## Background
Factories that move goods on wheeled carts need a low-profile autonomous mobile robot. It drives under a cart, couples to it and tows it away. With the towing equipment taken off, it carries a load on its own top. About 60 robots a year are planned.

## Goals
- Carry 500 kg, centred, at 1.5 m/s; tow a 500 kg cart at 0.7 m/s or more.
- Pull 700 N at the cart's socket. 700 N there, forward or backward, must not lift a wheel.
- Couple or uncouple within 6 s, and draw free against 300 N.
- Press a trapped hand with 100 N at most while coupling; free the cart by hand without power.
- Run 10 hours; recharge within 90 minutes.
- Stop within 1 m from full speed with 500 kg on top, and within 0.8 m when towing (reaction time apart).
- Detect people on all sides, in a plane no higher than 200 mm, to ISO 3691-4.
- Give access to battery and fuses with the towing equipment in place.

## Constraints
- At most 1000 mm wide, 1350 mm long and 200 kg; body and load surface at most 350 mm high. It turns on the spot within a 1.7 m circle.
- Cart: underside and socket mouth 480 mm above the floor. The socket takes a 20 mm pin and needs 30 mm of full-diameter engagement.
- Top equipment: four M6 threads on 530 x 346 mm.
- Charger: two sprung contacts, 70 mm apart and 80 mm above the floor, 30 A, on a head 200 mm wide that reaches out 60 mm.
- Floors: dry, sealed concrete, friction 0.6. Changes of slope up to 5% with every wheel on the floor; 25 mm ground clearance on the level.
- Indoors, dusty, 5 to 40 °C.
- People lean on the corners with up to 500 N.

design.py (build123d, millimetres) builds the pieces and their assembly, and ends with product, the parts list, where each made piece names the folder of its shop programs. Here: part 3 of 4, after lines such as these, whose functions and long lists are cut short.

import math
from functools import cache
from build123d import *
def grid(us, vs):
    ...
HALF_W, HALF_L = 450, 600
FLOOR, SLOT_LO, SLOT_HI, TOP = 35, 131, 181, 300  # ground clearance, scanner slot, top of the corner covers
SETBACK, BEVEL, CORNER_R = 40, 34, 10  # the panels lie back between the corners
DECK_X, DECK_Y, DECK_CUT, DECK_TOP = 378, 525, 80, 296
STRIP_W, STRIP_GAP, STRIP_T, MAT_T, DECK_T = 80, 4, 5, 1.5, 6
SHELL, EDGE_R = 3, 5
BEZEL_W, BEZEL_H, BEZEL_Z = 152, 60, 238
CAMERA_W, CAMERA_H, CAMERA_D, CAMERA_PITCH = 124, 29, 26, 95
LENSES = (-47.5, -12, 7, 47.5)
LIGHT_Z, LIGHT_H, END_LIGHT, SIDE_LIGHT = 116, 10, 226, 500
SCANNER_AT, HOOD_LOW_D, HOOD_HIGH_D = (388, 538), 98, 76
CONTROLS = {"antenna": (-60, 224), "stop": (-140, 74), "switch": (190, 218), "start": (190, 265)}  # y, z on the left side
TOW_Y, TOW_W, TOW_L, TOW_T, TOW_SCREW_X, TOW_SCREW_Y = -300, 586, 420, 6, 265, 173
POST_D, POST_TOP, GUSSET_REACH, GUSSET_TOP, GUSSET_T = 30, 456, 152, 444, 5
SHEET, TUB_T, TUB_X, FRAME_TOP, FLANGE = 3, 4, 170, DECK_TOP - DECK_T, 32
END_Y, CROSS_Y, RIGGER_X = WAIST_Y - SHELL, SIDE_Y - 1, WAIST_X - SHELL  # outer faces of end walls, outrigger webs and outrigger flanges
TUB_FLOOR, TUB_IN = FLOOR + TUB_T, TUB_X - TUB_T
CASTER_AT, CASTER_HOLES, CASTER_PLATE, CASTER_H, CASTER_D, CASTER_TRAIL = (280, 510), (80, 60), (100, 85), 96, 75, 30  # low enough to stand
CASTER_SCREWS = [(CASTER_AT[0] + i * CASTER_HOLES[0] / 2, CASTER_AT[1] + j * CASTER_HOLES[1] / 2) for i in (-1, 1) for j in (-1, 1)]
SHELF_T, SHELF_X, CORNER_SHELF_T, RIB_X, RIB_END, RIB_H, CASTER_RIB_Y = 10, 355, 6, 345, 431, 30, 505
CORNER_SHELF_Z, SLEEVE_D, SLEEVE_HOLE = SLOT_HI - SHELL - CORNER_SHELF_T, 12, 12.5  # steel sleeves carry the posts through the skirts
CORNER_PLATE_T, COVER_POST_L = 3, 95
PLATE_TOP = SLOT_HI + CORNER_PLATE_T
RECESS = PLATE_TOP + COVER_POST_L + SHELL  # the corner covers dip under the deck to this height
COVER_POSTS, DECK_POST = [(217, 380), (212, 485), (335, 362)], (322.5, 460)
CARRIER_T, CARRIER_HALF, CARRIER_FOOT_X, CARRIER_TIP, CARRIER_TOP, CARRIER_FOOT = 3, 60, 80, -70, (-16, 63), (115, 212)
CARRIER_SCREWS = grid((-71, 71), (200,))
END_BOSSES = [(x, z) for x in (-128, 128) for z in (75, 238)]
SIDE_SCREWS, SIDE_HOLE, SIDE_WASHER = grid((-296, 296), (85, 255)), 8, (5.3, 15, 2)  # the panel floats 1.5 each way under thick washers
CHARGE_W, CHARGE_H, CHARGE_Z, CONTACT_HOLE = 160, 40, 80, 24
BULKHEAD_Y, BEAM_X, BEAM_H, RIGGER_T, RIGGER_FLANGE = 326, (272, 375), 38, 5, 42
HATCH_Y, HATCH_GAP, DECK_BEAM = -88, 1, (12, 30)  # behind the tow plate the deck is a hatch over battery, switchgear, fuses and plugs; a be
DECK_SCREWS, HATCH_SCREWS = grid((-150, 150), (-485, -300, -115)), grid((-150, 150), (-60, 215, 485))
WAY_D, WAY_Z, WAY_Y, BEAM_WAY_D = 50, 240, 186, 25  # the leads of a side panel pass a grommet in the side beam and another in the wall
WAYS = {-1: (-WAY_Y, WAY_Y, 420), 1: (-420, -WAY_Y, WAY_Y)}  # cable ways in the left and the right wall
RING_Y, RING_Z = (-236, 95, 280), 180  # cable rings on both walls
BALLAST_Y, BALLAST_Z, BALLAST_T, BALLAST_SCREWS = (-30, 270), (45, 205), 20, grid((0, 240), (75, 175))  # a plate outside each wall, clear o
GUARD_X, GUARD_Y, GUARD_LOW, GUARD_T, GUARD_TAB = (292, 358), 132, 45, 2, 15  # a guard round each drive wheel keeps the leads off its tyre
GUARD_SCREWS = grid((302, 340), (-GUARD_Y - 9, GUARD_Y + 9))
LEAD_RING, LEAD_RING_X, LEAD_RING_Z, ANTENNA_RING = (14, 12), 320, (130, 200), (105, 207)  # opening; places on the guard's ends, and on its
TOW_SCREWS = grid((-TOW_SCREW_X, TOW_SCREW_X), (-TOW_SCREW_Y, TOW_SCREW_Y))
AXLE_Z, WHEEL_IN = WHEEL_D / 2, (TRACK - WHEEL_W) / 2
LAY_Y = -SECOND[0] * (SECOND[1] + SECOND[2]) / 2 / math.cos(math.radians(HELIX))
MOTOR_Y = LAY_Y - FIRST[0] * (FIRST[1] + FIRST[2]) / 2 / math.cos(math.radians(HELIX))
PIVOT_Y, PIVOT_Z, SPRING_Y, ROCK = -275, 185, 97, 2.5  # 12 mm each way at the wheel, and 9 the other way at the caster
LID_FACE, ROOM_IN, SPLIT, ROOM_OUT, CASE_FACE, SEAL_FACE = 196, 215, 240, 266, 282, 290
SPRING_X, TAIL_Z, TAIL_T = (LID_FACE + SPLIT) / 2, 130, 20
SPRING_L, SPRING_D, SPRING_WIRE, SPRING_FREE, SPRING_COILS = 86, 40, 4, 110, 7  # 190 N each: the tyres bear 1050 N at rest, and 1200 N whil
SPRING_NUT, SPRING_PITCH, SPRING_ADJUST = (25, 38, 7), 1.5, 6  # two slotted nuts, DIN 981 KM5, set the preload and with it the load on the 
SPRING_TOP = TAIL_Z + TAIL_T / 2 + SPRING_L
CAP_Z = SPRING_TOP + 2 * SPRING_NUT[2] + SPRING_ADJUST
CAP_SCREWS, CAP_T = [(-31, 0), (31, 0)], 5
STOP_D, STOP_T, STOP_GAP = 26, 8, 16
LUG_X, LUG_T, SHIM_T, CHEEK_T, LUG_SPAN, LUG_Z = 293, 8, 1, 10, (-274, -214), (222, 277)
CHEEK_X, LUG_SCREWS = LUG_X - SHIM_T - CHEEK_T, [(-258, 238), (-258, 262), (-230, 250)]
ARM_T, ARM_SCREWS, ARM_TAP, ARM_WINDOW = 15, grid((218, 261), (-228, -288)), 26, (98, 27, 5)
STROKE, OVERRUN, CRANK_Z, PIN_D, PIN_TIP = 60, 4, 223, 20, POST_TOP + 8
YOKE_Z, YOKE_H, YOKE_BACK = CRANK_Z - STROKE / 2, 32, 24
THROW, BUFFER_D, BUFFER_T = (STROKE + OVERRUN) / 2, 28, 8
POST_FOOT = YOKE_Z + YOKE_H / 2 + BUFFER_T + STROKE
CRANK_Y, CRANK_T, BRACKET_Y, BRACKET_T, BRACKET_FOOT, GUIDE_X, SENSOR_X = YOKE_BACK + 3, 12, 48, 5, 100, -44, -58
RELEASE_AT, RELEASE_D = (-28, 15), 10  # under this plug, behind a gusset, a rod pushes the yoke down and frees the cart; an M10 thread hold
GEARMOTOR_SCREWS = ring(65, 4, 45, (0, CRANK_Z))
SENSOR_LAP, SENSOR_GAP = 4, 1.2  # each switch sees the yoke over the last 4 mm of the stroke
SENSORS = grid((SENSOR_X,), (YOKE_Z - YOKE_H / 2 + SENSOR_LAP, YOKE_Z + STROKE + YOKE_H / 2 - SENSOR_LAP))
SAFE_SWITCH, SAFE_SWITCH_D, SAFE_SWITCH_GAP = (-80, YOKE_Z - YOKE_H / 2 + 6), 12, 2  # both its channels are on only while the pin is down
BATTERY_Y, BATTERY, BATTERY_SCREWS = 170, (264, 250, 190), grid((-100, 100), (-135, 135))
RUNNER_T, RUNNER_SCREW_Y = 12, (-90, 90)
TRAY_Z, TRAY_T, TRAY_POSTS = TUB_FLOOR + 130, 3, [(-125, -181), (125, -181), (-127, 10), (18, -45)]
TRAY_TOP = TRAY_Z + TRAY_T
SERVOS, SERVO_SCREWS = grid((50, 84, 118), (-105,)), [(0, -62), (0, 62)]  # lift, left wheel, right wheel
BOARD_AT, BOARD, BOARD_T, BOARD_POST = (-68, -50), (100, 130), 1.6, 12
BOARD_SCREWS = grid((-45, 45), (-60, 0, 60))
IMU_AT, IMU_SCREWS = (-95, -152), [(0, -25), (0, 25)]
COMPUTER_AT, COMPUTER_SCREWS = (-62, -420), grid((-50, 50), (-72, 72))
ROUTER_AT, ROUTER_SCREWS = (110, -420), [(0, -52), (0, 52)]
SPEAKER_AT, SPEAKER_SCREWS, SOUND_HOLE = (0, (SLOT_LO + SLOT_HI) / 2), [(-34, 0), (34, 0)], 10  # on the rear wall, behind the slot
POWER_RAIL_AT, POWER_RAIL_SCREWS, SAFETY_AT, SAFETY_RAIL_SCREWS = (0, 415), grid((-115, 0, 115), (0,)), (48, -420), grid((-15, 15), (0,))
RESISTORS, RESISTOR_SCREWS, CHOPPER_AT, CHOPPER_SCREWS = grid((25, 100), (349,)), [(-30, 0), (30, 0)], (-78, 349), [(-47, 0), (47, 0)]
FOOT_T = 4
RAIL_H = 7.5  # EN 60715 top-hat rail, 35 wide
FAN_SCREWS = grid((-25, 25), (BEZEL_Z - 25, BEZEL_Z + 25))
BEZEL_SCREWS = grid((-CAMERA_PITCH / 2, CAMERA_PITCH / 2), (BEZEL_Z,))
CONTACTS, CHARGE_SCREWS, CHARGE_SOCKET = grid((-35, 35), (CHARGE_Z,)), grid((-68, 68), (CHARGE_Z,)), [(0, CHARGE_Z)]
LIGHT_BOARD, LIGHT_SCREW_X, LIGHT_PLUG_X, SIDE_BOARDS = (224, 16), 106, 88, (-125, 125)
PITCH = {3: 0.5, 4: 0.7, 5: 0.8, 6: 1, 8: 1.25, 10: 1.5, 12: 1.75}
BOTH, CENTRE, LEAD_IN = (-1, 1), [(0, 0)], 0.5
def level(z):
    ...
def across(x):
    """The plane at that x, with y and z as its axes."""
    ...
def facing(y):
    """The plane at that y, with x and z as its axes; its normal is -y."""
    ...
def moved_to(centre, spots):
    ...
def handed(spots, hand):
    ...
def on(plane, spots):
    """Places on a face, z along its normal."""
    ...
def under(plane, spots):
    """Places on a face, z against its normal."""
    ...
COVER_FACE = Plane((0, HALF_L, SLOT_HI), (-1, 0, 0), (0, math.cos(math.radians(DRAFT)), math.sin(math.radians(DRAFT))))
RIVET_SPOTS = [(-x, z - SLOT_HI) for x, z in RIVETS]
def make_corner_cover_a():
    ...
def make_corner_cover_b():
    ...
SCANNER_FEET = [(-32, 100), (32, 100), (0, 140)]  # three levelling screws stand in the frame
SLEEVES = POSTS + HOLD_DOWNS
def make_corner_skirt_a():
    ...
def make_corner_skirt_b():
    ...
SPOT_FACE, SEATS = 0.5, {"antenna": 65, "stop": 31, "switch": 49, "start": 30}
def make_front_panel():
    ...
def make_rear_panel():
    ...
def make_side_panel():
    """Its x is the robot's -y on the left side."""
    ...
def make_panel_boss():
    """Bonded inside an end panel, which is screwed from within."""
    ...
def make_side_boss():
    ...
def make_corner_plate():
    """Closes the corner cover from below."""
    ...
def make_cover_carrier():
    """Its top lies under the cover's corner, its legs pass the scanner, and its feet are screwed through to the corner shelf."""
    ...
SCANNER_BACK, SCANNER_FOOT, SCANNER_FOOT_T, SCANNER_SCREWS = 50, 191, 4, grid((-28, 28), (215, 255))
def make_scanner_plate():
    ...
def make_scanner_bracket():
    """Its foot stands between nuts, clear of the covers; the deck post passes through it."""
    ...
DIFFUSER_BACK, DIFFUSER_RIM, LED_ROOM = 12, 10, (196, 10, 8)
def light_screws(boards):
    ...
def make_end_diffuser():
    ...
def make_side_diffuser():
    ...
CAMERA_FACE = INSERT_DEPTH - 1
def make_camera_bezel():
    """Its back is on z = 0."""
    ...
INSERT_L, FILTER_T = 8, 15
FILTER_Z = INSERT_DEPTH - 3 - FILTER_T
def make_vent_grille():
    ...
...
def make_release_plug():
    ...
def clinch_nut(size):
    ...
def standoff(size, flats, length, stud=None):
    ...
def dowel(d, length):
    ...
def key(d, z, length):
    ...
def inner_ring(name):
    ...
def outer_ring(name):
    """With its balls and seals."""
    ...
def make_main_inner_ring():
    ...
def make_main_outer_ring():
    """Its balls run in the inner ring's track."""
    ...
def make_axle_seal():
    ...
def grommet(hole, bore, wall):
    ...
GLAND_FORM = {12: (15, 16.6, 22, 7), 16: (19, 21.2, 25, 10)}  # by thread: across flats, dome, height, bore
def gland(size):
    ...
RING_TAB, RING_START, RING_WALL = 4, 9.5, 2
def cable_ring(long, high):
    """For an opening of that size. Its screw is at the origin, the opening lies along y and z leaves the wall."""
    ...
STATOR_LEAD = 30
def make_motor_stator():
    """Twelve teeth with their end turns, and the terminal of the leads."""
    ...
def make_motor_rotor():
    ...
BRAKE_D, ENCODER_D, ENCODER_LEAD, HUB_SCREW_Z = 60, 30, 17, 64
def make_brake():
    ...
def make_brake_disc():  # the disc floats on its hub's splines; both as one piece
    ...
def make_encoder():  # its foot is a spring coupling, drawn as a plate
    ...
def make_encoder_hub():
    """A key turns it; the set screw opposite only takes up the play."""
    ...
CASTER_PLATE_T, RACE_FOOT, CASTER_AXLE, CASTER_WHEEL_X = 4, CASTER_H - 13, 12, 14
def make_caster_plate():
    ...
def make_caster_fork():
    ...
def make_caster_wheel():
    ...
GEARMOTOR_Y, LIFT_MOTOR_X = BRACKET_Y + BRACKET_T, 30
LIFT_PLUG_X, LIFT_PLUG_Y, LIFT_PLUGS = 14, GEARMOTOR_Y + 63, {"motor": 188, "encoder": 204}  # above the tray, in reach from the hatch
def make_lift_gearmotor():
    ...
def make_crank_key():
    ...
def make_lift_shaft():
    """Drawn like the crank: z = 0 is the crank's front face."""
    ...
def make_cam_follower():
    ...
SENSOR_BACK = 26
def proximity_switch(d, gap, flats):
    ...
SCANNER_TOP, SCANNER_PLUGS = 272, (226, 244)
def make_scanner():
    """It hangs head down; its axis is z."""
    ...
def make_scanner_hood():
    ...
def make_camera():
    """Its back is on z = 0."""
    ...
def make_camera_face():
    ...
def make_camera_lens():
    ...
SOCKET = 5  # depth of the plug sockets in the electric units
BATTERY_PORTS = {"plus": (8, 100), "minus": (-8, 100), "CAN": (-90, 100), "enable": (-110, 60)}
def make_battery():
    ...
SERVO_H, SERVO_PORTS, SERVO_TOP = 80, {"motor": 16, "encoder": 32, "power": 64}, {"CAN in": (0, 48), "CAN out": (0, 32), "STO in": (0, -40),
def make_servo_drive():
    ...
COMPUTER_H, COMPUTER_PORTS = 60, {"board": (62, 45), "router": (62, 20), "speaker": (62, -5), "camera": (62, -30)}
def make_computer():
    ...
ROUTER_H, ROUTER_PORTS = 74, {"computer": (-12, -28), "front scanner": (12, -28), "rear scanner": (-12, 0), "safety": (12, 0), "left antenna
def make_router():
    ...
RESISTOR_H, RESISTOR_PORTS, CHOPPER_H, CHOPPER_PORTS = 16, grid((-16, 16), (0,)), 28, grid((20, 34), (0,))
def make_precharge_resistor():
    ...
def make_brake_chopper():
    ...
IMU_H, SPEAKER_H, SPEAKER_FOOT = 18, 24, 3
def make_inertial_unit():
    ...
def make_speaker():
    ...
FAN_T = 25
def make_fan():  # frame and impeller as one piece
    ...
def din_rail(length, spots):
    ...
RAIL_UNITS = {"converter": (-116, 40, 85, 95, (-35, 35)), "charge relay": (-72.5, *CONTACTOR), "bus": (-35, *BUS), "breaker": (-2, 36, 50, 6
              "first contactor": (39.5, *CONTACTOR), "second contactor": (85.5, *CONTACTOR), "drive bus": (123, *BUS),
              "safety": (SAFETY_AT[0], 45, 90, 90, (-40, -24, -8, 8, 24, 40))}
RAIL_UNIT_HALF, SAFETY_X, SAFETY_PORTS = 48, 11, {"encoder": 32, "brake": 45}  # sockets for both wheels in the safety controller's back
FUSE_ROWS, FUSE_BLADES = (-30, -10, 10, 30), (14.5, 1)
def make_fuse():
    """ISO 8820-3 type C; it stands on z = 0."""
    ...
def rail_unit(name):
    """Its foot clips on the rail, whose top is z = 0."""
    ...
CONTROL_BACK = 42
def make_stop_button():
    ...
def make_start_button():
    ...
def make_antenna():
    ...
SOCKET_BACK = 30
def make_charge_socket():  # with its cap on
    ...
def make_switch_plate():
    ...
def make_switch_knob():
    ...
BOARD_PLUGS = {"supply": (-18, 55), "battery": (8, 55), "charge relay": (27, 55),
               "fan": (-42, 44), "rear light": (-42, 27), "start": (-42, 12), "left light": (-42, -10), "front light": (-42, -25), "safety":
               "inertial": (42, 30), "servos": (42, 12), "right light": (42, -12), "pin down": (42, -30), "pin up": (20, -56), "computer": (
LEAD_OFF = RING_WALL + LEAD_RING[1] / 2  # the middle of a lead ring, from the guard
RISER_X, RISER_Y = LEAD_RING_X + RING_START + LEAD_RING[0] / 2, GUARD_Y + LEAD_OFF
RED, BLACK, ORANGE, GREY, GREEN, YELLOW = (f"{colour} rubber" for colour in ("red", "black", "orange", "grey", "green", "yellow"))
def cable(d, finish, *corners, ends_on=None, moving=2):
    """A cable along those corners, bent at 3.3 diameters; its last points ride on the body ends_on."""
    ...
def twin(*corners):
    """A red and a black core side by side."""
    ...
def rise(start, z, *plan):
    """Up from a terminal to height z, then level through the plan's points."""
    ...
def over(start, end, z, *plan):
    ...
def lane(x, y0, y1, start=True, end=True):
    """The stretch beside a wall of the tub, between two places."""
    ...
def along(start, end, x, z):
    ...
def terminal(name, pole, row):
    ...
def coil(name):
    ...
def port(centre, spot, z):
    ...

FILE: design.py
def harness():
    board = lambda name: port(BOARD_AT, BOARD_PLUGS[name], TRAY_Z + BOARD_POST + BOARD_T)
    battery = lambda name: port((0, BATTERY_Y), BATTERY_PORTS[name], TUB_FLOOR + RUNNER_T + BATTERY[2] - SOCKET)
    computer = lambda name: port(COMPUTER_AT, COMPUTER_PORTS[name], TUB_FLOOR + COMPUTER_H - SOCKET)
    router = lambda name: port(ROUTER_AT, ROUTER_PORTS[name], TUB_FLOOR + ROUTER_H - SOCKET)
    servo_top = lambda k, name: port(SERVOS[k], SERVO_TOP[name], TRAY_TOP + SERVO_H - SOCKET)
    servo = lambda k, name, shift=0: port(SERVOS[k], (shift, 55 - SOCKET), TRAY_TOP + SERVO_PORTS[name])
    safety = lambda pole, row: terminal("safety", pole, row)
    light_back, cables = SETBACK + DIFFUSER_BACK + BOARD_T, []

    # 51 V: battery, breaker, bus, two contactors with the precharge, drive bus and chopper; charge contacts and socket; converter
    for pole, colour, name in ((1, RED, "plus"), (-1, BLACK, "minus")):
        start, end = battery(name), terminal("breaker", pole, 0)
        cables.append(cable(6.5, colour, *over(start, end, 260)))
        for a, b, z in ((("breaker", 1), ("bus", 0), 140), (("bus", 3), ("first contactor", 0), 152), (("first contactor", 1), ("second contactor", 0), 150),
                        (("second contactor", 1), ("drive bus", 0), 163), (("bus", 2), ("charge relay", 0), 166)):
            cables.append(cable(6.5, colour, *over(terminal(a[0], pole, a[1]), terminal(b[0], pole, b[1]), z)))
        barrel = (CONTACTS[pole > 0][0], END_Y + CONTACT[0] - TERMINAL_BARREL[1] / 2, CHARGE_Z + TERMINAL_L)
        cables.append(cable(6.5, colour, *over(barrel, terminal("charge relay", pole, 1), 130 + 4 * pole)))
        x, y, z, end = 1.7 * pole, 480 - 4 * pole, 116 + 4 * pole, terminal("bus", pole, 4)
        cables.append(cable(3, colour, (x, END_Y + CHARGE_SEAT - SOCKET_BACK, CHARGE_Z), (x, y, CHARGE_Z), (x, y, z), (*end[:2], z), end))
        for row, spot, z in zip((3, 2), RESISTOR_PORTS, (175, 112)):
            cables.append(cable(2.5, colour, *over(terminal("second contactor", pole, row), port(RESISTORS[pole > 0], spot, TUB_FLOOR + RESISTOR_H - SOCKET), z)))
        end = port(CHOPPER_AT, CHOPPER_PORTS[pole > 0], TUB_FLOOR + CHOPPER_H - SOCKET)
        cables.append(cable(4.5, colour, *over(terminal("drive bus", pole, 4), end, 192 + 3 * pole, (end[0], 460))))
        cables.append(cable(3, colour, *over(terminal("bus", pole, 1), terminal("converter", pole, 0), 180 + 3 * pole)))
        supply = board("supply")
        cables.append(cable(3, colour, *along(terminal("converter", pole, 1), (supply[0] - 2.5 * pole, *supply[1:]), -149 + 2 * pole, 202 + 2 * pole)))
        for k in range(3):
            end, x, z = servo(k, "power", 4 * pole), 151 + 4 * pole, 196 + 10 * k
            cables.append(cable(4.5, colour, *rise(terminal("drive bus", pole, k + 1), z, (x, 335), (x, 34)), (end[0], -14, end[2]), end))

    # Motors, brakes and encoders
    for k, s, body in ((1, -1, "left rocker"), (2, 1, "right rocker")):
        for name, d, colour, y, radius, inner in (("motor", 9, ORANGE, -4 + 4 * s, MOTOR_D / 2, STATOR_LEAD), ("encoder", 5, GREEN, 14 + 3 * s, HOOD_NECK_D / 2, ENCODER_LEAD)):
            start, x = servo(k, name), s * GLANDS[name]
            cables.append(cable(d, colour, start, (start[0], y, start[2]), (x, y, AXLE_Z), (x, MOTOR_Y + radius + GLAND_FORM[GLAND_SIZE[name]][2] + 2, AXLE_Z), (x, MOTOR_Y + inner, AXLE_Z), ends_on=body))
        for name, d, colour, x, outer, inner in (("encoder", 5, GREEN, GLANDS["encoder"], 60, ENCODER_LEAD), ("brake", LEAD_D, YELLOW, BRAKE_LEAD, 50, BRAKE_D / 2)):
            start = port(SAFETY_AT, (s * SAFETY_X, RAIL_UNIT_HALF - SOCKET), ON_RAIL + SAFETY_PORTS[name])
            cables.append(cable(d, colour, start, (start[0], -305, start[2]), (s * (x + 14), -255, start[2]), (s * x, MOTOR_Y - outer, AXLE_Z), (s * x, MOTOR_Y - inner, AXLE_Z), ends_on=body))
    for name, colour in (("motor", ORANGE), ("encoder", GREEN)):
        start, z = servo(0, name), LIFT_PLUGS[name]
        cables.append(cable(5, colour, start, (start[0], -16, start[2]), (LIFT_PLUG_X, -16, z), (LIFT_PLUG_X, TOW_Y + LIFT_PLUG_Y - SOCKET, z)))
    cables.append(cable(4, GREY, *over(board("servos"), servo_top(0, "CAN in"), 268)))
    cables.append(cable(4, YELLOW, *over(safety(1, 5), servo_top(2, "STO in"), 262, (140, -345), (140, -200))))
    for k in range(2):
        cables.append(cable(4, GREY, *over(servo_top(k, "CAN out"), servo_top(k + 1, "CAN in"), 274)))
        cables.append(cable(4, YELLOW, *over(servo_top(k + 1, "STO out"), servo_top(k, "STO in"), 274)))

    # Control board
    cables += [cable(4, GREY, *over(board("battery"), battery("CAN"), 256, (-100, 60))),
               cable(4, GREY, *along(board("charge relay"), coil("charge relay"), -141, 213)),
               cable(6, GREY, *along(board("computer"), computer("board"), -141, 206)),
               cable(5, GREY, *along(board("safety"), safety(-1, 5), -150, 214)),
               cable(4, GREY, *over(board("inertial"), (*IMU_AT, TRAY_TOP + IMU_H - SOCKET), 215)),
               cable(3, GREY, *rise(board("fan"), 222, *lane(-149, board("fan")[1], 480)), (-70, END_Y - SHEET - FAN_T / 2, BEZEL_Z), (-30, END_Y - SHEET - FAN_T / 2, BEZEL_Z))]
    for name, (_, z) in zip(("pin down", "pin up"), SENSORS):
        start = (SENSOR_X, TOW_Y + GEARMOTOR_Y + SENSOR_BACK, z)
        end = board(name)
        cables.append(cable(3, BLACK, start, (SENSOR_X, -205, z), (SENSOR_X + 6 * (z < CRANK_Z), -192, 226), (*end[:2], 226), end))
    for name, s, z in (("front light", -1, 223), ("rear light", 1, 231)):
        start = board(name)
        cables += twin(*rise(start, z, *lane(-157, start[1], s * 495), (-LIGHT_PLUG_X, s * 495)), (-LIGHT_PLUG_X, s * 495, LIGHT_Z), (-LIGHT_PLUG_X, s * (HALF_L - light_back), LIGHT_Z))
    for name, s, plan in (("left light", -1, (-135, 5 - WAY_Y)), ("right light", 1, (10, 5 - WAY_Y))):
        x, outer, inner, rings = s * (HALF_W - light_back), SIDE_BOARDS[0] - LIGHT_PLUG_X, SIDE_BOARDS[0] + LIGHT_PLUG_X, (s * (RISER_X + 3.5), -RISER_Y)
        cables += twin(*rise(board(name), WAY_Z, plan, (s * 290, plan[1]), rings), (*rings, LIGHT_Z), (s * 360, outer, LIGHT_Z), (x, outer, LIGHT_Z))
        cables += twin((x, inner, LIGHT_Z), (x - s * 18, inner, LIGHT_Z), (x - s * 18, -inner, LIGHT_Z), (x, -inner, LIGHT_Z))

    # Computer, radio and sensors
    camera, socket = (0, -END_Y - CAMERA_FACE + CAMERA_D - 3, BEZEL_Z), computer("camera")
    cables += [cable(4.5, BLACK, camera, (0, socket[1], BEZEL_Z), socket),
               cable(5, GREEN, *over(computer("router"), router("computer"), 160)),
               cable(5, GREEN, *over(safety(-1, 1), router("safety"), 178)),
               cable(3, BLACK, *rise(computer("speaker"), 165, *lane(-150, -385, 472, end=False)), (0, 472, SPEAKER_AT[1]), (0, END_Y - SHEET - SPEAKER_H + SOCKET, SPEAKER_AT[1]))]
    for s, name in ((1, "front scanner"), (-1, "rear scanner")):
        behind = lambda far, z: (s * (SCANNER_AT[0] - far * math.sqrt(0.5)), -s * (SCANNER_AT[1] - far * math.sqrt(0.5)), z)
        for z, colour, end, x in zip(SCANNER_PLUGS, (YELLOW, GREEN), (safety(s, 0), router(name)), (-141, -149)):
            way = [(270, -490), (240, -425), (150, -425)] if s > 0 else [(-270, 490), (-240, 425), (x, 410), (x, -350)]
            cables.append(cable(5, colour, behind(SCANNER_BACK - SOCKET, z), behind(75, z), *((u, v, z) for u, v in way), (*end[:2], z), end))

    # Stop circuit and the controls on the side panels
    for name, pole, z in (("first contactor", -1, 240), ("second contactor", 1, 249)):
        cables.append(cable(4, YELLOW, *along(safety(pole, 4), coil(name), 157, z)))
    start, end = (SAFE_SWITCH[0], TOW_Y + GEARMOTOR_Y + SENSOR_BACK, SAFE_SWITCH[1]), safety(-1, 2)
    cables.append(cable(5, YELLOW, start, (start[0], -202, start[2]), (-125, -202, 196), (-125, -350, 196), (*end[:2], 196), end))
    back = lambda s, name, deep=CONTROL_BACK: (s * (HALF_W - SETBACK - SPOT_FACE - deep), -s * CONTROLS[name][0], CONTROLS[name][1])
    eye = lambda s, j, high: [(s * x, j * (WAY_Y + 2), WAY_Z + 5 * high) for x in (300, 255)]  # through the side beam
    for s in BOTH:
        start, end, riser, z = back(s, "stop"), safety(s, 3), (s * (RISER_X - 3), s * RISER_Y), WAY_Z - 5
        cables.append(cable(5, YELLOW, start, (*riser, start[2]), (*riser, z), *eye(s, s, -1), (s * 143, s * (WAY_Y + 2), z), (s * 143, -350, z), (*end[:2], z), end))
        start, end, x = back(s, "antenna", 18), router("left antenna" if s < 0 else "right antenna"), s * (GUARD_X[1] + LEAD_OFF)
        cables.append(cable(3, BLACK, start, (x, *start[1:]), (x, s * 155, start[2]), *eye(s, s, 1), *((s * u, v, 255) for u, v in ((200, s * WAY_Y), (159, s * WAY_Y), (159, -350))), (*end[:2], 255), end))
    for s, name, end, plan in ((-1, "switch", battery("enable"), [(-150, 198)]), (-1, "start", board("start"), [(-157, 186), (-157, 0)]),
                               (1, "switch", safety(1, 2), [(150, -186), (150, -355)]), (1, "start", safety(1, 1), [(150, -195), (150, -365)])):
        start, z = back(s, name), 228 if (s, name) == (1, "switch") else 251
        cables.append(cable(4, GREY, start, (s * 345, *start[1:]), *eye(s, -s, 1 if name == "start" else -1), *((x, y, z) for x, y in [(s * 200, plan[0][1]), *plan, end[:2]]), end))
    return cables


# ---------------------------------------------------------------- Places
HALF_TURNS = [Rot(0, 0, 0), Rot(0, 0, 180)]
CORNERS = grid(BOTH, BOTH)
CASTERS = [Pos(i * CASTER_AT[0], j * CASTER_AT[1]) for i, j in CORNERS]
DRIVES = [Plane((0, 0, AXLE_Z), (0, 1, 0), (s, 0, 0)).location for s in BOTH]  # left and right, seen from ahead
LAYS, MOTORS, PIVOTS = ([d * Pos(y, s * rise) for s, d in zip(BOTH, DRIVES)] for y, rise in ((LAY_Y, 0), (MOTOR_Y, 0), (PIVOT_Y, RISE)))
GUARDS = HALF_TURNS[::-1]
SPRINGS = [Pos(s * SPRING_X, SPRING_Y) * Rot(0, 0, 90 - 90 * s) for s in BOTH]
FRONT, REAR = (turn * Pos(0, SETBACK - HALF_L) for turn in HALF_TURNS)
SIDES = [Rot(0, 0, 90 * s) * Pos(0, SETBACK - HALF_W) for s in BOTH]
WALLS = [turn * facing(-END_Y).location for turn in HALF_TURNS]  # outer faces of the end walls, z outward
CARRIERS = [Pos(i * SCANNER_AT[0], j * SCANNER_AT[1]) * Rot(0, 0, i * (90 + 45 * j)) for i, j in CORNERS]
SCANNERS = CARRIERS[1:3]
TOW = Pos(0, TOW_Y)
CRANK = TOW * Plane((0, CRANK_Y, CRANK_Z), (0, 0, 1), (0, 1, 0)).location

LIGHTS = [panel * under(facing(0), [(0, LIGHT_Z)])[0] for panel in (FRONT, REAR, *SIDES)]
LIGHT_BOARDS = [light * Pos(x, 0, DIFFUSER_BACK + BOARD_T) * Rot(180, 0, 0) for light, xs in zip(LIGHTS, [(0,), (0,), SIDE_BOARDS, SIDE_BOARDS]) for x in xs]
CAMERA = WALLS[0] * Pos(0, BEZEL_Z, CAMERA_FACE - CAMERA_D)
ON_RAIL = TUB_FLOOR + RAIL_H


def copies(piece, places, within=(Location(),)):
    return [frame * place * piece for frame in within for place in places]


def at(z):
    return [Pos(0, 0, z)]


def flat_pair(z, thick):
    """A flat piece on the right side, and turned over on the left."""
    return [Pos(0, 0, z), Pos(0, 0, z + thick) * Rot(0, 180, 0)]


def upright_pair(x, thick):
    """A flat piece drawn in y and z, on the left and on the right side."""
    return [across(-x - thick).location, across(x).location]


def outward(x, spots):
    """Places (y, z) on the left and on the right side, their z leaving the middle."""
    return under(across(-x), spots) + on(across(x), spots)


def in_drives(z, spots):
    """Places on the right gearbox, mirrored on the left one."""
    return [drive * place for s, drive in zip(BOTH, DRIVES) for place in on(level(z), handed(spots, s))]


def corners(spots):
    return [(i * x, j * y) for i, j in CORNERS for x, y in spots]


def control(name):
    return [side * on(facing(SPOT_FACE), [(-CONTROLS[name][0], CONTROLS[name][1])])[0] for side in SIDES]


def railed(name):
    return Pos(RAIL_UNITS[name][0], (SAFETY_AT if name == "safety" else POWER_RAIL_AT)[1], ON_RAIL) * rail_unit(name)


if __name__ == "__main__":
    seats = {"6002": (at(REAR_BEARING), MOTORS), "6004": (at(FRONT_BEARING), MOTORS), "6005": (at(AXLE[0]), DRIVES), "6007": (at(ROOM_OUT), DRIVES),
             "6202": (at(LAYSHAFT[0]) + at(ROOM_OUT), LAYS), "6204": (at(LID_FACE) + at(CASE_FACE - BEARINGS["6204"][2]), PIVOTS)}
    rings = [Plane((s * TUB_IN, y, RING_Z), (0, -s, 0), (-s, 0, 0)).location for s in BOTH for y in RING_Y]
    fuses = [Pos(RAIL_UNITS[name][0], POWER_RAIL_AT[1] + y, ON_RAIL + RAIL_UNITS[name][2]) for name, rows in (("bus", FUSE_ROWS[::3]), ("drive bus", FUSE_ROWS)) for y in rows]
    arm_screws = [(s * x, y) for s in BOTH for x, y in ARM_SCREWS]
    lead_rings = [Plane((LEAD_RING_X, j * GUARD_Y, z), (0, 0, j), (0, j, 0)).location for j in BOTH for z in LEAD_RING_Z] + on(across(GUARD_X[1]), [ANTENNA_RING])
    lead_rings = [guard * place for guard in GUARDS for place in lead_rings]
    grommets = [wall * place for wall, spots in zip(WALLS, (GROMMETS, GROMMETS + CHARGE_SOCKET)) for place in on(level(-SHEET), spots)]
    assembly = Compound(children=[
        Location() * make_tub(),  # Tub-1
        *copies(make_end_wall(), at(-SHEET), WALLS),  # End wall
        *copies(make_bulkhead(), [facing(-BULKHEAD_Y).location], HALF_TURNS),  # Bulkhead
        facing(HATCH_Y + DECK_BEAM[0] / 2).location * Pos(0, FRAME_TOP) * make_deck_beam(),  # Deck beam-1
        *copies(clinch_nut(5), under(level(FRAME_TOP - TUB_T), DECK_SCREWS + HATCH_SCREWS)),  # Tub nut
        *copies(make_outrigger_a(), HALF_TURNS),  # Outrigger A
        *copies(make_outrigger_b(), HALF_TURNS),  # Outrigger B
        *copies(make_side_beam(), HALF_TURNS),  # Side beam
        *copies(make_caster_shelf(), flat_pair(CASTER_H, SHELF_T)),  # Caster shelf
        *copies(make_caster_rib(), [facing(CASTER_RIB_Y).location, HALF_TURNS[1] * facing(CORNER_SHELF_T - CASTER_RIB_Y).location]),  # Caster rib
        *copies(make_corner_shelf(), flat_pair(CORNER_SHELF_Z, CORNER_SHELF_T), HALF_TURNS),  # Corner shelf
        *copies(make_shelf_rib(), upright_pair(RIB_X, CORNER_SHELF_T)[::-1], HALF_TURNS),  # Shelf rib
        *copies(make_pivot_cheek(), upright_pair(CHEEK_X, CHEEK_T)),  # Pivot cheek
        *copies(grommet(GROMMET_D, 8, SHEET), grommets),  # Grommet
        *copies(grommet(WAY_D, WAY_D - 6, TUB_T), [Plane((s * TUB_IN, y, WAY_Z), z_dir=(s, 0, 0)).location for s in BOTH for y in WAYS[s]]),  # Wall grommet
        *copies(grommet(BEAM_WAY_D, BEAM_WAY_D - 6, RIGGER_T), outward(BEAM_X[0], grid((-WAY_Y, WAY_Y), (WAY_Z,)))),  # Beam grommet
        *copies(cable_ring(79, 27), rings),  # Cable ring
        *copies(button_screw(4, 8), at(RING_TAB), rings),  # Ring screw
        *copies(make_wheel_guard(), GUARDS),  # Wheel guard
        *copies(button_screw(4, 6), under(level(FRAME_TOP - RIGGER_T - GUARD_T), GUARD_SCREWS), GUARDS),  # Guard screw
        *copies(clinch_nut(4), under(level(-GUARD_T), CENTRE), lead_rings),  # Guard nut
        *copies(cable_ring(*LEAD_RING), lead_rings),  # Lead ring
        *copies(button_screw(4, 8), at(RING_TAB), lead_rings),  # Lead ring screw
        *copies(make_spring_bracket(), at(CAP_Z), SPRINGS),  # Spring bracket
        *copies(clinch_nut(6), under(level(CAP_Z - SHEET), CAP_SCREWS), SPRINGS),  # Bracket nut
        *copies(make_ballast_plate(), upright_pair(TUB_X, BALLAST_T)),  # Ballast plate
        *copies(button_screw(6, 12), on(across(-TUB_IN), BALLAST_SCREWS) + under(across(TUB_IN), BALLAST_SCREWS)),  # Ballast screw
        *copies(make_caster_plate(), CASTERS),  # Caster plate
        *copies(make_caster_fork(), CASTERS),  # Caster fork
        *copies(make_caster_wheel(), [on(across(s * CASTER_WHEEL_X), [(CASTER_TRAIL, CASTER_D / 2)])[0] for s in BOTH], CASTERS),  # Caster wheel
        *copies(cap_screw(8, 16), under(level(CASTER_H - CASTER_PLATE_T), corners(CASTER_SCREWS))),  # Caster screw
        *copies(make_caster_arm(), flat_pair(CASTER_H, ARM_T)[::-1]),  # Caster arm
        *copies(tube(10.5, 20, 2), under(level(CASTER_H), arm_screws)),  # Arm washer
        *copies(cap_screw(10, 40), under(level(CASTER_H - 2), arm_screws)),  # Arm screw

        *copies(make_pivot_pin(), PIVOTS),  # Pivot pin
        *copies(tube(10.5, 30, 2.5), under(level(TUB_IN), CENTRE), PIVOTS),  # Pivot washer
        *copies(cap_screw(10, 20), under(level(TUB_IN - 2.5), CENTRE), PIVOTS),  # Pivot screw
        *copies(make_pivot_spacer(), PIVOTS),  # Pivot spacer
        *copies(make_pivot_lug(), upright_pair(LUG_X, LUG_T)),  # Pivot lug
        *copies(make_lug_shim(), upright_pair(LUG_X - SHIM_T, SHIM_T)),  # Lug shim
        *copies(cap_screw(10, 20), outward(LUG_X + LUG_T, LUG_SCREWS)),  # Lug screw
        *copies(tube(8.4, 24, 2), at(LUG_X + LUG_T), PIVOTS),  # Pin end washer
        *copies(cap_screw(8, 20), at(LUG_X + LUG_T + 2), PIVOTS),  # Pin end screw
        DRIVES[0] * make_gear_lid_a(),  # Gear lid A-1
        DRIVES[1] * make_gear_lid_b(),  # Gear lid B-1
        DRIVES[0] * make_gear_case_a(),  # Gear case A-1
        DRIVES[1] * make_gear_case_b(),  # Gear case B-1
        *copies(dowel(6, 20), in_drives(SPLIT - 10, DOWELS)),  # Case dowel
        *copies(cap_screw(6, 45), in_drives(CASE_SCREW_SEAT, CASE_SCREWS)),  # Case screw
        *copies(make_axle(), DRIVES),  # Axle
        *copies(make_second_gear(), DRIVES),  # Second gear
        *copies(key(*GEAR_KEY), DRIVES),  # Gear key
        *copies(make_gear_spacer(), DRIVES),  # Gear spacer
        *copies(make_axle_seal(), at(SEAL_FACE - SEAL[2]), DRIVES),  # Axle seal
        *copies(make_wheel_core(), DRIVES),  # Wheel core
        *copies(make_tyre(), DRIVES),  # Tyre
        *copies(key(*WHEEL_KEY), DRIVES),  # Wheel key
        *copies(make_wheel_washer(), at(WHEEL_DISH), DRIVES),  # Wheel washer
        *copies(cap_screw(10, 25), at(WHEEL_DISH + CAP_T), DRIVES),  # Wheel screw
        *copies(make_layshaft(), LAYS),  # Layshaft
        *copies(make_first_gear(), LAYS),  # First gear
        *copies(key(*LAY_KEY), LAYS),  # Layshaft key
        *copies(make_rotor_shaft(), MOTORS),  # Rotor shaft
        *copies(make_motor_rotor(), MOTORS),  # Motor rotor
        *copies(make_bearing_plate(), at(FRONT_BEARING - BEARING_PLATE[2]), MOTORS),  # Bearing plate
        *copies(button_screw(4, 10), under(level(FRONT_BEARING - BEARING_PLATE[2]), PLATE_SCREWS), MOTORS),  # Plate screw
        *copies(tube(26.5, BEARINGS["6002"][1] + 0.08, WAVE_GAP), at(REAR_BEARING - WAVE_GAP), MOTORS),  # Wave spring
        *copies(make_splash_shield(), at(SHIELD_Z), MOTORS),  # Splash shield
        *copies(make_motor_stator(), MOTORS),  # Motor stator
        *copies(make_motor_housing(), MOTORS),  # Motor housing
        *copies(cap_screw(5, 18), under(level(LID_FACE - FLANGE_T), MOTOR_SCREWS), MOTORS),  # Motor screw
        *copies(make_brake(), MOTORS),  # Brake
        *copies(make_brake_disc(), MOTORS),  # Brake disc
        *copies(key(*BRAKE_KEY), MOTORS),  # Brake key
        *copies(cap_screw(4, 35), under(level(BRAKE_BACK), BRAKE_SCREWS), MOTORS),  # Brake screw
        *copies(make_encoder(), MOTORS),  # Encoder
        *copies(make_encoder_hub(), MOTORS),  # Encoder hub
        *copies(key(*ENCODER_KEY), MOTORS),  # Encoder key
        *copies(set_screw(3, 3), under(across(-ROTOR_SHAFT[1] / 2 - 3), [(0, HUB_SCREW_Z)]), MOTORS),  # Hub screw
        *copies(cap_screw(3, 8), under(level(BRAKE_BACK - 2), ENCODER_SCREWS), MOTORS),  # Encoder screw
        *copies(make_motor_cover(), MOTORS),  # Motor cover
        *copies(cap_screw(4, 45), under(level(HOOD_SHOULDER), HOOD_SCREWS), MOTORS),  # Motor cover screw
        *copies(gland(GLAND_SIZE["motor"]), on(across(MOTOR_D / 2), [(0, GLANDS["motor"])]), MOTORS),  # Motor gland
        *copies(gland(GLAND_SIZE["encoder"]), outward(HOOD_NECK_D / 2, [(0, GLANDS["encoder"])]), MOTORS),  # Gland
        *copies(make_lead_seal(), [across(0.5 - MOTOR_D / 2).location], MOTORS),  # Lead seal
        *copies(inner_ring("6002"), *seats["6002"]),  # Inner ring 6002
        *copies(outer_ring("6002"), *seats["6002"]),  # Outer ring 6002
        *copies(inner_ring("6004"), *seats["6004"]),  # Inner ring 6004
        *copies(outer_ring("6004"), *seats["6004"]),  # Outer ring 6004
        *copies(inner_ring("6005"), *seats["6005"]),  # Inner ring 6005
        *copies(outer_ring("6005"), *seats["6005"]),  # Outer ring 6005
        *copies(make_main_inner_ring(), *seats["6007"]),  # Inner ring 6007
        *copies(make_main_outer_ring(), *seats["6007"]),  # Outer ring 6007
        *copies(inner_ring("6202"), *seats["6202"]),  # Inner ring 6202
        *copies(outer_ring("6202"), *seats["6202"]),  # Outer ring 6202
        *copies(inner_ring("6204"), *seats["6204"]),  # Inner ring 6204
        *copies(outer_ring("6204"), *seats["6204"]),  # Outer ring 6204
        *copies(make_rocker_spring(), at(SPRING_TOP - SPRING_L), SPRINGS),  # Rocker spring
        *copies(make_spring_rod(), SPRINGS),  # Spring rod
        *copies(slotted_nut(), at(SPRING_TOP) + at(SPRING_TOP + SPRING_NUT[2]), SPRINGS),  # Spring nut
        *copies(make_spring_cap(), at(CAP_Z), SPRINGS),  # Spring cap
        *copies(cap_screw(8, 20), at(CAP_Z + CAP_T), SPRINGS),  # Rod screw
        *copies(cap_screw(6, 30), on(level(CAP_Z + CAP_T), CAP_SCREWS), SPRINGS),  # Cap screw
        *copies(make_stop_ring(), at(BUMP_Z) + at(DROOP_Z - STOP_T), SPRINGS),  # Stop ring
        *copies(make_stop_washer(), at(SPRING_ROD[0] - SHEET), SPRINGS),  # Stop washer
        *copies(cap_screw(6, 16), under(level(SPRING_ROD[0] - SHEET), CENTRE), SPRINGS),  # Stop screw

        WALLS[0] * Pos(0, BEZEL_Z) * make_camera_bezel(),  # Camera bezel-1
        CAMERA * make_camera(),  # Camera-1
        CAMERA * make_camera_face(),  # Camera face-1
        *copies(make_camera_lens(), on(level(CAMERA_D - 3), grid(LENSES, (0,))), [CAMERA]),  # Camera lens
        *copies(cap_screw(4, 22), under(level(-SHEET), BEZEL_SCREWS), WALLS[:1]),  # Camera screw
        WALLS[1] * Pos(0, BEZEL_Z) * make_vent_grille(),  # Vent grille-1
        WALLS[1] * Pos(0, BEZEL_Z, FILTER_Z) * make_filter_mat(),  # Filter mat-1
        WALLS[1] * Pos(0, CHARGE_Z) * make_charge_block(),  # Charge block-1
        *copies(tube(4, 5, INSERT_L, -INSERT_L), under(Plane.XY, BEZEL_SCREWS + CHARGE_SCREWS), WALLS[1:]),  # Insert
        *copies(cap_screw(4, 10), under(level(-SHEET), BEZEL_SCREWS + CHARGE_SCREWS), WALLS[1:]),  # Insert screw
        *copies(make_charge_contact(), on(Plane.XY, CONTACTS), WALLS[1:]),  # Charge contact
        *copies(e_clip(), [place * turn for place, turn in zip(on(level(CLIP_Z - CLIP_T), CONTACTS), HALF_TURNS[::-1])], WALLS[1:]),  # Contact clip
        *copies(ring_terminal(), under(level(CONTACT[0]), CONTACTS), WALLS[1:]),  # Contact washer
        *copies(tube(6.4, 14, DISC_SPRING_T), under(level(CONTACT[0] - TERMINAL_T), CONTACTS), WALLS[1:]),  # Conical washer
        *copies(cap_screw(6, 16), under(level(CONTACT[0] - TERMINAL_T - DISC_SPRING_T), CONTACTS), WALLS[1:]),  # Contact screw
        WALLS[1] * Pos(*CHARGE_SOCKET[0], CHARGE_SEAT) * make_charge_socket(),  # Charge socket-1
        WALLS[1] * Pos(0, BEZEL_Z, -SHEET - FAN_T) * make_fan(),  # Fan-1
        *copies(cap_screw(3, 30), under(level(-SHEET - FAN_T), FAN_SCREWS), WALLS[1:]),  # Fan screw
        WALLS[1] * under(level(-SHEET), [SPEAKER_AT])[0] * make_speaker(),  # Speaker-1
        *copies(button_screw(3, 6), under(level(-SHEET - SPEAKER_FOOT), moved_to(SPEAKER_AT, SPEAKER_SCREWS)), WALLS[1:]),  # Speaker screw
        FRONT * make_front_panel(),  # Front panel-1
        REAR * make_rear_panel(),  # Rear panel-1
        *copies(make_panel_boss(), under(facing(0), END_BOSSES), (FRONT, REAR)),  # Panel boss
        *copies(cap_screw(5, 14), under(level(-SHEET), END_BOSSES), WALLS),  # Panel screw
        *copies(make_side_panel(), SIDES),  # Side panel
        *copies(make_side_boss(), under(facing(0), SIDE_SCREWS), SIDES),  # Side boss
        *copies(tube(*SIDE_WASHER), on(facing(SPOT_FACE), SIDE_SCREWS), SIDES),  # Side washer
        *copies(button_screw(5, 50), on(facing(SPOT_FACE - SIDE_WASHER[2]), SIDE_SCREWS), SIDES),  # Side screw
        *copies(make_end_diffuser(), LIGHTS[:2]),  # End diffuser
        *copies(make_side_diffuser(), LIGHTS[2:]),  # Side diffuser
        *copies(make_light_board(), LIGHT_BOARDS),  # Light board
        *copies(button_screw(3, 8), under(Plane.XY, light_screws((0,))), LIGHT_BOARDS),  # Light screw
        *copies(make_stop_button(), control("stop")),  # Stop button
        *copies(make_start_button(), control("start")),  # Start button
        *copies(make_switch_plate(), control("switch")),  # Switch plate
        *copies(make_switch_knob(), control("switch")),  # Switch knob
        *copies(make_antenna(), control("antenna")),  # Antenna
        *copies(nut(22, 27, 5), [side * place for side in SIDES for place in under(facing(SHELL), [(-y, z) for y, z in CONTROLS.values()])] + [WALLS[1] * under(level(CHARGE_WALL), CHARGE_SOCKET)[0]]),  # Panel nut

        *copies(make_corner_skirt_a(), HALF_TURNS),  # Corner skirt A
        *copies(make_corner_skirt_b(), HALF_TURNS),  # Corner skirt B
        *copies(tube(6.4, SLEEVE_D, SHELL), on(level(SLOT_HI - SHELL), corners(SLEEVES))),  # Skirt sleeve
        *copies(make_corner_plate(), HALF_TURNS),  # Corner plate
        *copies(make_scanner_plate(), HALF_TURNS),  # Scanner plate
        *copies(button_screw(6, 30), under(level(CORNER_SHELF_Z), SCANNER_FEET), SCANNERS),  # Levelling screw
        *copies(nut(6, 10, 5.2), under(level(SCANNER_FOOT), SCANNER_FEET) + on(level(SCANNER_FOOT + SCANNER_FOOT_T), SCANNER_FEET), SCANNERS),  # Levelling nut
        *copies(make_scanner_bracket(), SCANNERS),  # Scanner bracket
        *copies(make_scanner(), SCANNERS),  # Scanner
        *copies(make_scanner_hood(), SCANNERS),  # Scanner hood
        *copies(cap_screw(5, 10), under(facing(SCANNER_BACK + SCANNER_FOOT_T), SCANNER_SCREWS), SCANNERS),  # Scanner screw
        *copies(make_cover_carrier(), CARRIERS),  # Cover carrier
        *copies(button_screw(6, 16), on(level(PLATE_TOP + CARRIER_T), CARRIER_SCREWS), CARRIERS),  # Carrier screw
        *copies(standoff(6, 10, COVER_POST_L, STUD_L), on(level(PLATE_TOP), corners(COVER_POSTS))),  # Cover post
        *copies(make_deck_post(), on(level(PLATE_TOP), corners([DECK_POST]))),  # Deck post
        *copies(make_corner_cover_a(), HALF_TURNS),  # Corner cover A
        *copies(make_cover_rivet(), on(COVER_FACE, RIVET_SPOTS), HALF_TURNS),  # Cover rivet
        *copies(make_corner_cover_b(), HALF_TURNS),  # Corner cover B
        *copies(button_screw(6, 12), on(level(RECESS), corners(COVER_POSTS))),  # Cover screw

        *copies(make_battery_runner(), on(level(TUB_FLOOR), [(x, BATTERY_Y) for x, _ in BATTERY_SCREWS[::2]])),  # Battery runner
        *copies(button_screw(6, 12), under(level(FLOOR), RUNNER_SCREWS)),  # Runner screw
        Pos(0, BATTERY_Y, TUB_FLOOR + RUNNER_T) * make_battery(),  # Battery-1
        *copies(cap_screw(8, 14), on(level(TUB_FLOOR + RUNNER_T + FOOT_T), moved_to((0, BATTERY_Y), BATTERY_SCREWS))),  # Battery screw
        Pos(*POWER_RAIL_AT, TUB_FLOOR) * din_rail(274, POWER_RAIL_SCREWS),  # Power rail-1
        Pos(*SAFETY_AT, TUB_FLOOR) * din_rail(56, SAFETY_RAIL_SCREWS),  # Safety rail-1
        *copies(button_screw(4, 6), on(level(TUB_FLOOR + 1), RAIL_SCREWS)),  # Rail screw
        railed("converter"),  # Converter-1
        railed("breaker"),  # Breaker-1
        *[railed(name) for name in ("charge relay", "first contactor", "second contactor")],  # Contactor
        *[railed(name) for name in ("bus", "drive bus")],  # Distribution block
        *copies(make_fuse(), fuses[3:]),  # Drive fuse
        *copies(make_fuse(), fuses[:3]),  # Small fuse
        *copies(make_precharge_resistor(), on(level(TUB_FLOOR), RESISTORS)),  # Precharge resistor
        Pos(*CHOPPER_AT, TUB_FLOOR) * make_brake_chopper(),  # Brake chopper-1
        railed("safety"),  # Safety controller-1
        Pos(*COMPUTER_AT, TUB_FLOOR) * make_computer(),  # Computer-1
        Pos(*ROUTER_AT, TUB_FLOOR) * make_router(),  # Router-1
        *copies(cap_screw(4, 8), on(level(TUB_FLOOR + FOOT_T), FLOOR_SCREWS)),  # Floor screw
        *copies(standoff(5, 10, TRAY_Z - TUB_FLOOR), on(level(TUB_FLOOR), TRAY_POSTS)),  # Tray post
        *copies(button_screw(5, 12), under(level(FLOOR), TRAY_POSTS)),  # Post screw
        Pos(0, 0, TRAY_Z) * make_drive_tray(),  # Drive tray-1
        *copies(cap_screw(5, 10), on(level(TRAY_TOP), TRAY_POSTS)),  # Tray screw
        *copies(clinch_nut(4), under(level(TRAY_Z), TRAY_NUTS)),  # Tray nut
        *copies(make_servo_drive(), on(level(TRAY_TOP), SERVOS)),  # Servo drive
        Pos(*IMU_AT, TRAY_TOP) * make_inertial_unit(),  # Inertial unit-1
        *copies(cap_screw(4, 10), on(level(TRAY_TOP + FOOT_T), TRAY_NUTS)),  # Unit screw
        *copies(tube(3, 4.2, BOARD_POST), on(level(TRAY_Z), moved_to(BOARD_AT, BOARD_SCREWS))),  # Board post
        Pos(*BOARD_AT, TRAY_Z + BOARD_POST) * make_control_board(),  # Control board-1
        *copies(button_screw(3, 8), on(level(TRAY_Z + BOARD_POST + BOARD_T), moved_to(BOARD_AT, BOARD_SCREWS))),  # Board screw

        Pos(0, 0, FRAME_TOP) * make_deck(),  # Deck-1
        Pos(0, 0, FRAME_TOP) * make_hatch(),  # Hatch-1
        *copies(clinch_nut(6), under(level(FRAME_TOP), TOW_SCREWS), [TOW]),  # Deck nut
        *copies(flush_screw(5, 14), on(level(DECK_TOP - 0.1), DECK_SCREWS + HATCH_SCREWS)),  # Deck screw
        *copies(make_deck_strip(), at(FRAME_TOP), HALF_TURNS),  # Deck strip
        *copies(flush_screw(5, 12), on(level(FRAME_TOP + STRIP_T - 0.1), STRIP_SCREWS), HALF_TURNS),  # Strip screw
        *copies(make_deck_mat(), at(FRAME_TOP + STRIP_T), HALF_TURNS),  # Deck mat

        TOW * Pos(0, 0, DECK_TOP) * make_tow_plate(),  # Tow plate-1
        TOW * make_post(),  # Post-1
        *copies(make_gusset(), [Rot(0, 0, a) * Pos(0, GUSSET_T / 2, DECK_TOP + TOW_T) * Plane.XZ.location for a in (0, 90, 180)], [TOW]),  # Gusset
        *copies(cap_screw(6, 18), on(level(DECK_TOP + TOW_T), TOW_SCREWS), [TOW]),  # Tow screw
        TOW * make_lift_bracket(),  # Lift bracket-1
        *copies(tube(*BUSH), at(POST_FOOT) + at(POST_TOP - BUSH[2]), [TOW]),  # Post bush
        TOW * make_lift_gearmotor(),  # Lift gearmotor-1

        CRANK * make_lift_shaft(),  # Lift shaft-1
        *copies(button_screw(6, 12), on(facing(BRACKET_Y), GEARMOTOR_SCREWS), [TOW]),  # Gearmotor screw
        CRANK * make_crank_key(),  # Crank key-1
        CRANK * make_crank(),  # Crank-1
        *copies(set_screw(4, 8), under(facing(CRANK_BORE / 2 + 8), [(0, CRANK_T / 2)]) + on(across(KEY_TOP + 8), [(0, CRANK_T / 2)]), [CRANK]),  # Crank screw
        CRANK * under(Plane.XY, [(-THROW, 0)])[0] * make_cam_follower(),  # Cam follower-1
        CRANK * Pos(-THROW, 0, CRANK_T) * nut(6, 10, 3),  # Follower nut-1
        TOW * make_yoke(),  # Yoke-1
        TOW * Pos(GUIDE_X, 0) * make_guide_rod(),  # Guide rod-1
        TOW * under(level(BRACKET_FOOT), [(GUIDE_X, 0)])[0] * cap_screw(6, 16),  # Guide screw-1
        TOW * make_coupling_pin(),  # Coupling pin-1
        TOW * Pos(0, 0, YOKE_TOP) * make_pin_buffer(),  # Pin buffer-1
        TOW * under(level(YOKE_TOP - YOKE_H), CENTRE)[0] * cap_screw(8, 35),  # Pin screw-1
        TOW * Pos(GUIDE_X, 0, GUIDE_ROD[0]) * make_pin_spring(),  # Pin spring-1
        TOW * Pos(*RELEASE_AT, DECK_TOP + TOW_T) * make_release_plug(),  # Release plug-1
        *copies(proximity_switch(8, SENSOR_GAP, 13), under(facing(GEARMOTOR_Y), SENSORS), [TOW]),  # Lift switch
        TOW * under(facing(GEARMOTOR_Y), [SAFE_SWITCH])[0] * proximity_switch(SAFE_SWITCH_D, SAFE_SWITCH_GAP, 17),  # Safe pin switch-1
    ])

    def made(material, finish, *names, **more):
        return {name: {"folder": name.lower().replace(" ", "_"), "material": material, "finish": finish, **more} for name in names}

    def standard(code, *names, **more):
        return {name: {"bought": code, **more} for name in names}

    def unit(name, finish, grams, material="steel", threads=()):
        return {"bought": name, "finish": finish, "material": material, "grams": grams, **({"threads": list(threads)} if threads else {})}

    def thread(male, d, start, end, pitch=None):
        return {"male": male, "d": d, "pitch": pitch or PITCH[d], "from": list(start), "to": list(end)}

    def names(piece, count=1, k=0):
        """The k-th lot of count copies."""
        return [f"{piece}-{k * count + n + 1}" for n in range(count)]

    def side(k, *pieces):
        """The copies in one drive or panel; a piece with several there is given as (piece, count)."""
        lot = lambda piece, count=1: names(f"{piece} {'AB'[k]}") if piece in ("Gear lid", "Gear case") else names(piece, count, k)
        return [name for piece in pieces for name in (lot(piece) if isinstance(piece, str) else lot(*piece))]

    def put(which, way=None, travel=40, **more):
        return {"put": which, **({"from": list(way), "travel": travel} if way else {}), **more}

    def group(name, *order):
        return {"group": name, "steps": list(order)}

    ABOVE, BELOW, AHEAD, BEHIND = (0, 0, 1), (0, 0, -1), (0, -1, 0), (0, 1, 0)
    STEEL, GEAR_STEEL, ALUMINIUM, ALU_SHEET = "mild steel S235", "case-hardening steel 16MnCr5", "aluminium 6061-T6", "aluminium 5052-H32"
    WHITE, TOW_GREY = "#f3f1e8 plastic", "#9c9f98 paint"
    caster, kit = "twin-wheel swivel castor 75 mm, polyurethane, 300 kg", "frameless servo motor kit 70 x 50, 48 V 750 W 3000 rpm, 2.4 Nm"
    brake, encoder = "spring-applied brake 24 V 11 W 2.5 Nm", "keyed hollow-shaft safety encoder with spring stator coupling, two outputs, 5 V"
    gearmotor, scanner = "helical-worm servo gearmotor 48 V 100 W 300:1, self-locking, with encoder", "safety laser scanner 275 deg, 24 V 7 W"
    camera, switch = "stereo depth camera 124 x 29 x 26, USB 5 V 3 W", "rotary switch 22 mm, 24 V 6 A"
    panel_thread = [thread(True, 22, (0, 0, 0), (0, 0, -14), 1.5)]
    pieces = {
        **made(STEEL, "black paint", "Tub", "End wall", "Bulkhead", "Deck beam", "Outrigger A", "Outrigger B", "Side beam"),
        **made(STEEL, "black paint", "Caster shelf", "Caster rib", "Corner shelf", "Shelf rib", "Pivot cheek", "Spring bracket"),
        **made("structural steel S355", "black paint", "Caster arm"),
        **made(STEEL, "zinc steel", "Pivot lug", "Lug shim", "Spring cap", "Stop washer", "Wheel washer", "Bearing plate", "Scanner bracket", "Crank", "Ballast plate"),
        **made(STEEL, TOW_GREY, "Tow plate", threads=[thread(False, RELEASE_D, (*RELEASE_AT, 0), (*RELEASE_AT, TOW_T))]),
        **made(STEEL, TOW_GREY, "Post", "Gusset", "Lift bracket"),
        **made("free-cutting steel 11SMnPb30", "zinc steel", "Pivot spacer"),
        **made("free-cutting steel 11SMnPb30", "zinc steel", "Spring rod", threads=[thread(True, SPRING_NUT[0], (0, 0, CAP_Z), (0, 0, CAP_Z - SPRING_THREAD), SPRING_PITCH)]),
        **made("free-cutting steel 11SMnPb30", "zinc steel", "Deck post", threads=[thread(True, 6, (0, 0, DECK_POST_STUD[2]), (0, 0, -STUD_L))]),
        **made("free-cutting steel 11SMnPb30", "blackened steel", "Gear spacer"),
        **made("alloy steel 42CrMo4", "blackened steel", "Axle", "Pivot pin", "Yoke"),
        **made("stainless steel 303", "stainless steel", "Coupling pin", "Guide rod"),
        **made(GEAR_STEEL, "steel", "Rotor shaft", "Layshaft", "First gear", "Second gear"),
        **made(ALUMINIUM, "aluminium", "Gear lid A", "Gear lid B", "Gear case A", "Gear case B", "Wheel core", "Battery runner", "Deck", "Hatch"),
        **made(ALUMINIUM, "black anodised aluminium", "Motor housing", "Motor cover", "Deck strip"),
        **made(ALU_SHEET, "aluminium", "Drive tray", "Cover carrier", "Wheel guard"),
        **made(ALU_SHEET, "#f3f1e8 paint", "Corner plate", "Scanner plate"),
        **made("ABS", WHITE, "Corner cover A", "Corner cover B", "Corner skirt A", "Corner skirt B", "Front panel", "Rear panel", "Side panel", "Panel boss", "Side boss"),
        **made("PA12", "black plastic", "Camera bezel", "Vent grille", "Charge block"),
        **made("acrylic", "#a9c4ff plastic", "End diffuser", "Side diffuser"),
        **made("rubber NR", "black rubber", "Deck mat", "Stop ring", "Pin buffer"),
        **made("rubber EPDM", "black rubber", "Splash shield", "Lead seal"),
        **made("foam", "black rubber", "Filter mat"),
        **made("TPU", "#b5352b plastic", "Tyre"),
        **made("spring steel", "blue paint", "Rocker spring", "Pin spring"),
        **made("copper", "silver", "Charge contact"),
        **made("FR4", "green plastic", "Control board", "Light board"),
        **standard("ISO4762 M3x8", "Encoder screw"), **standard("ISO4762 M4x8", "Floor screw"), **standard("ISO4762 M4x10", "Insert screw", "Unit screw"),
        **standard("ISO4762 M4x22", "Camera screw"), **standard("ISO4762 M3x30", "Fan screw"), **standard("ISO4762 M4x35", "Brake screw"),
        **standard("ISO4762 M4x45", "Motor cover screw"), **standard("ISO4762 M5x10", "Scanner screw", "Tray screw"),
        **standard("ISO4762 M5x14", "Panel screw"), **standard("ISO4762 M5x18", "Motor screw"), **standard("ISO4762 M6x18", "Tow screw"),
        **standard("ISO4762 M6x16", "Stop screw", "Contact screw", "Guide screw"), **standard("ISO4762 M6x30", "Cap screw"), **standard("ISO4762 M6x45", "Case screw"),
        **standard("ISO4762 M8x14", "Battery screw"), **standard("ISO4762 M8x20", "Rod screw", "Pin end screw"), **standard("ISO4762 M8x16", "Caster screw"),
        **standard("ISO4762 M8x35", "Pin screw"), **standard("ISO4762 M10x20", "Pivot screw", "Lug screw"), **standard("ISO4762 M10x25", "Wheel screw"),
        **standard("ISO4762 M10x40", "Arm screw"), **standard("ISO7089 M10", "Arm washer"), **standard("DIN6799 10", "Contact clip"),
        **standard("ISO7380 M4x10", "Plate screw"), **standard("ISO7380 M6x30", "Levelling screw"), **standard("ISO4032 M6", "Levelling nut"),
        **standard("ISO7380 M3x6", "Speaker screw"), **standard("ISO7380 M3x8", "Light screw", "Board screw"), **standard("ISO7380 M4x6", "Rail screw", "Guard screw"),
        **standard("ISO7380 M4x8", "Ring screw", "Lead ring screw"), **standard("ISO7380 M5x12", "Post screw"), **standard("ISO4026 M3x3", "Hub screw"), **standard("ISO4035 M6", "Follower nut"),
        **standard("ISO7380 M5x50", "Side screw"), **standard("ISO7380 M6x12", "Cover screw", "Runner screw", "Gearmotor screw", "Ballast screw"),
        **standard("ISO10642 M5x14", "Deck screw"), **standard("ISO10642 M5x12", "Strip screw"), **standard("ISO4026 M4x8", "Crank screw"), **standard("ISO7380 M6x16", "Carrier screw"),
        **standard("CLINCH M4", "Tray nut", "Guard nut"), **standard("CLINCH M5", "Tub nut"), **standard("CLINCH M6", "Bracket nut", "Deck nut"),
        **standard("STANDOFF M3x12", "Board post"), **standard("INSERT M4x8", "Insert"), **standard("ISO2338 6x20", "Case dowel"),
        **standard("GLAND M12", "Gland"), **standard("GLAND M16", "Motor gland"),
        **{f"{which} ring {size}": {"bought": f"BEARING {size}"} for size in BEARINGS if size != "6007" for which in ("Inner", "Outer")},
        "Inner ring 6007": unit("ball bearing 6007-2RS 35 x 62 x 14", "steel", 55), "Outer ring 6007": unit("ball bearing 6007-2RS 35 x 62 x 14", "steel", 100),
        "Pivot washer": unit("wide washer ISO 7093 M10", "zinc steel", 12), "Pin end washer": unit("wide washer ISO 7093 M8", "zinc steel", 6),
        "Side washer": unit("thick washer DIN 7349 M5", "zinc steel", 2.4), "Release plug": unit("rubber plug for an M10 thread in 6 mm plate", "#9c9f98 rubber", 0.5, "rubber EPDM"),
        "Spring nut": unit("slotted nut DIN 981 KM5, M25 x 1.5", "zinc steel", 28, threads=[thread(False, SPRING_NUT[0], (0, 0, 0), (0, 0, SPRING_NUT[2]), SPRING_PITCH)]),
        "Contact washer": unit("tinned copper ring terminal DIN 46234 6-10, M6 for 10 mm2", "silver", 4, "copper"),
        "Conical washer": unit("conical spring washer DIN 6796 M6, free height 2", "zinc steel", 1.4),  # drawn pressed flat
        "Wave spring": unit("overlap wave spring that clings in a 32 bore, free height 3, 100 N at 1.5", "blackened steel", 1),  # drawn as its envelope
        "Skirt sleeve": unit("steel spacer sleeve 6.4 x 12 x 3", "zinc steel", 2), "Cover rivet": unit("nylon push rivet for a 3 mm hole", WHITE, 0.1, "PA6"),
        "Gear key": unit("parallel key DIN 6885 A 8 x 7 x 20", "steel", 8), "Wheel key": unit("parallel key DIN 6885 A 8 x 7 x 28", "steel", 12),
        "Layshaft key": unit("parallel key DIN 6885 A 5 x 5 x 16", "steel", 3), "Crank key": unit("parallel key DIN 6885 B 5 x 5 x 12", "steel", 2),
        "Encoder key": unit("parallel key DIN 6885 A 3 x 3 x 10", "steel", 0.7),
        "Brake key": unit("parallel key DIN 6885 A 4 x 4 x 14", "steel", 2), "Axle seal": unit("shaft seal DIN 3760 35 x 52 x 7 NBR", "black rubber", 14, "rubber NBR"),
        "Grommet": unit("cable grommet for an 18 mm hole in 3 mm sheet", "black rubber", 2, "rubber EPDM"),
        "Wall grommet": unit("open grommet for a 50 mm hole in 4 mm sheet", "black rubber", 6, "rubber EPDM"),
        "Beam grommet": unit("open grommet for a 25 mm hole in 5 mm sheet", "black rubber", 3, "rubber EPDM"),
        "Cable ring": unit("slit cable ring 27 x 79 with screw tab", "black plastic", 8, "PA6"), "Lead ring": unit("slit cable ring 12 x 14 with screw tab", "black plastic", 3, "PA6"),
        "Drive fuse": unit("blade fuse 30 A 80 V", "green plastic", 2, "PA6"), "Small fuse": unit("blade fuse 10 A 80 V", "red plastic", 2, "PA6"),
        "Post bush": unit("wrapped PTFE bush ISO 3547 20 x 23 x 20", "bronze", 15, "bronze"),
        "Cover post": unit("hexagon standoff M6 x 95, male-female", "zinc steel", 62, threads=[thread(True, 6, (0, 0, 0), (0, 0, -STUD_L)), thread(False, 6, (0, 0, COVER_POST_L), (0, 0, COVER_POST_L - 14))]),
        "Tray post": unit("hexagon standoff M5 x 130, tapped at both ends", "zinc steel", 84, threads=[thread(False, 5, (0, 0, 0), (0, 0, 14)), thread(False, 5, (0, 0, 130), (0, 0, 116))]),
        "Caster plate": unit(caster, "zinc steel", 430), "Caster fork": unit(caster, "zinc steel", 380), "Caster wheel": unit(caster, "#3a3a3a plastic", 170, "polyurethane"),
        "Motor stator": unit(kit, "copper", 1050), "Motor rotor": unit(kit, "steel", 330),
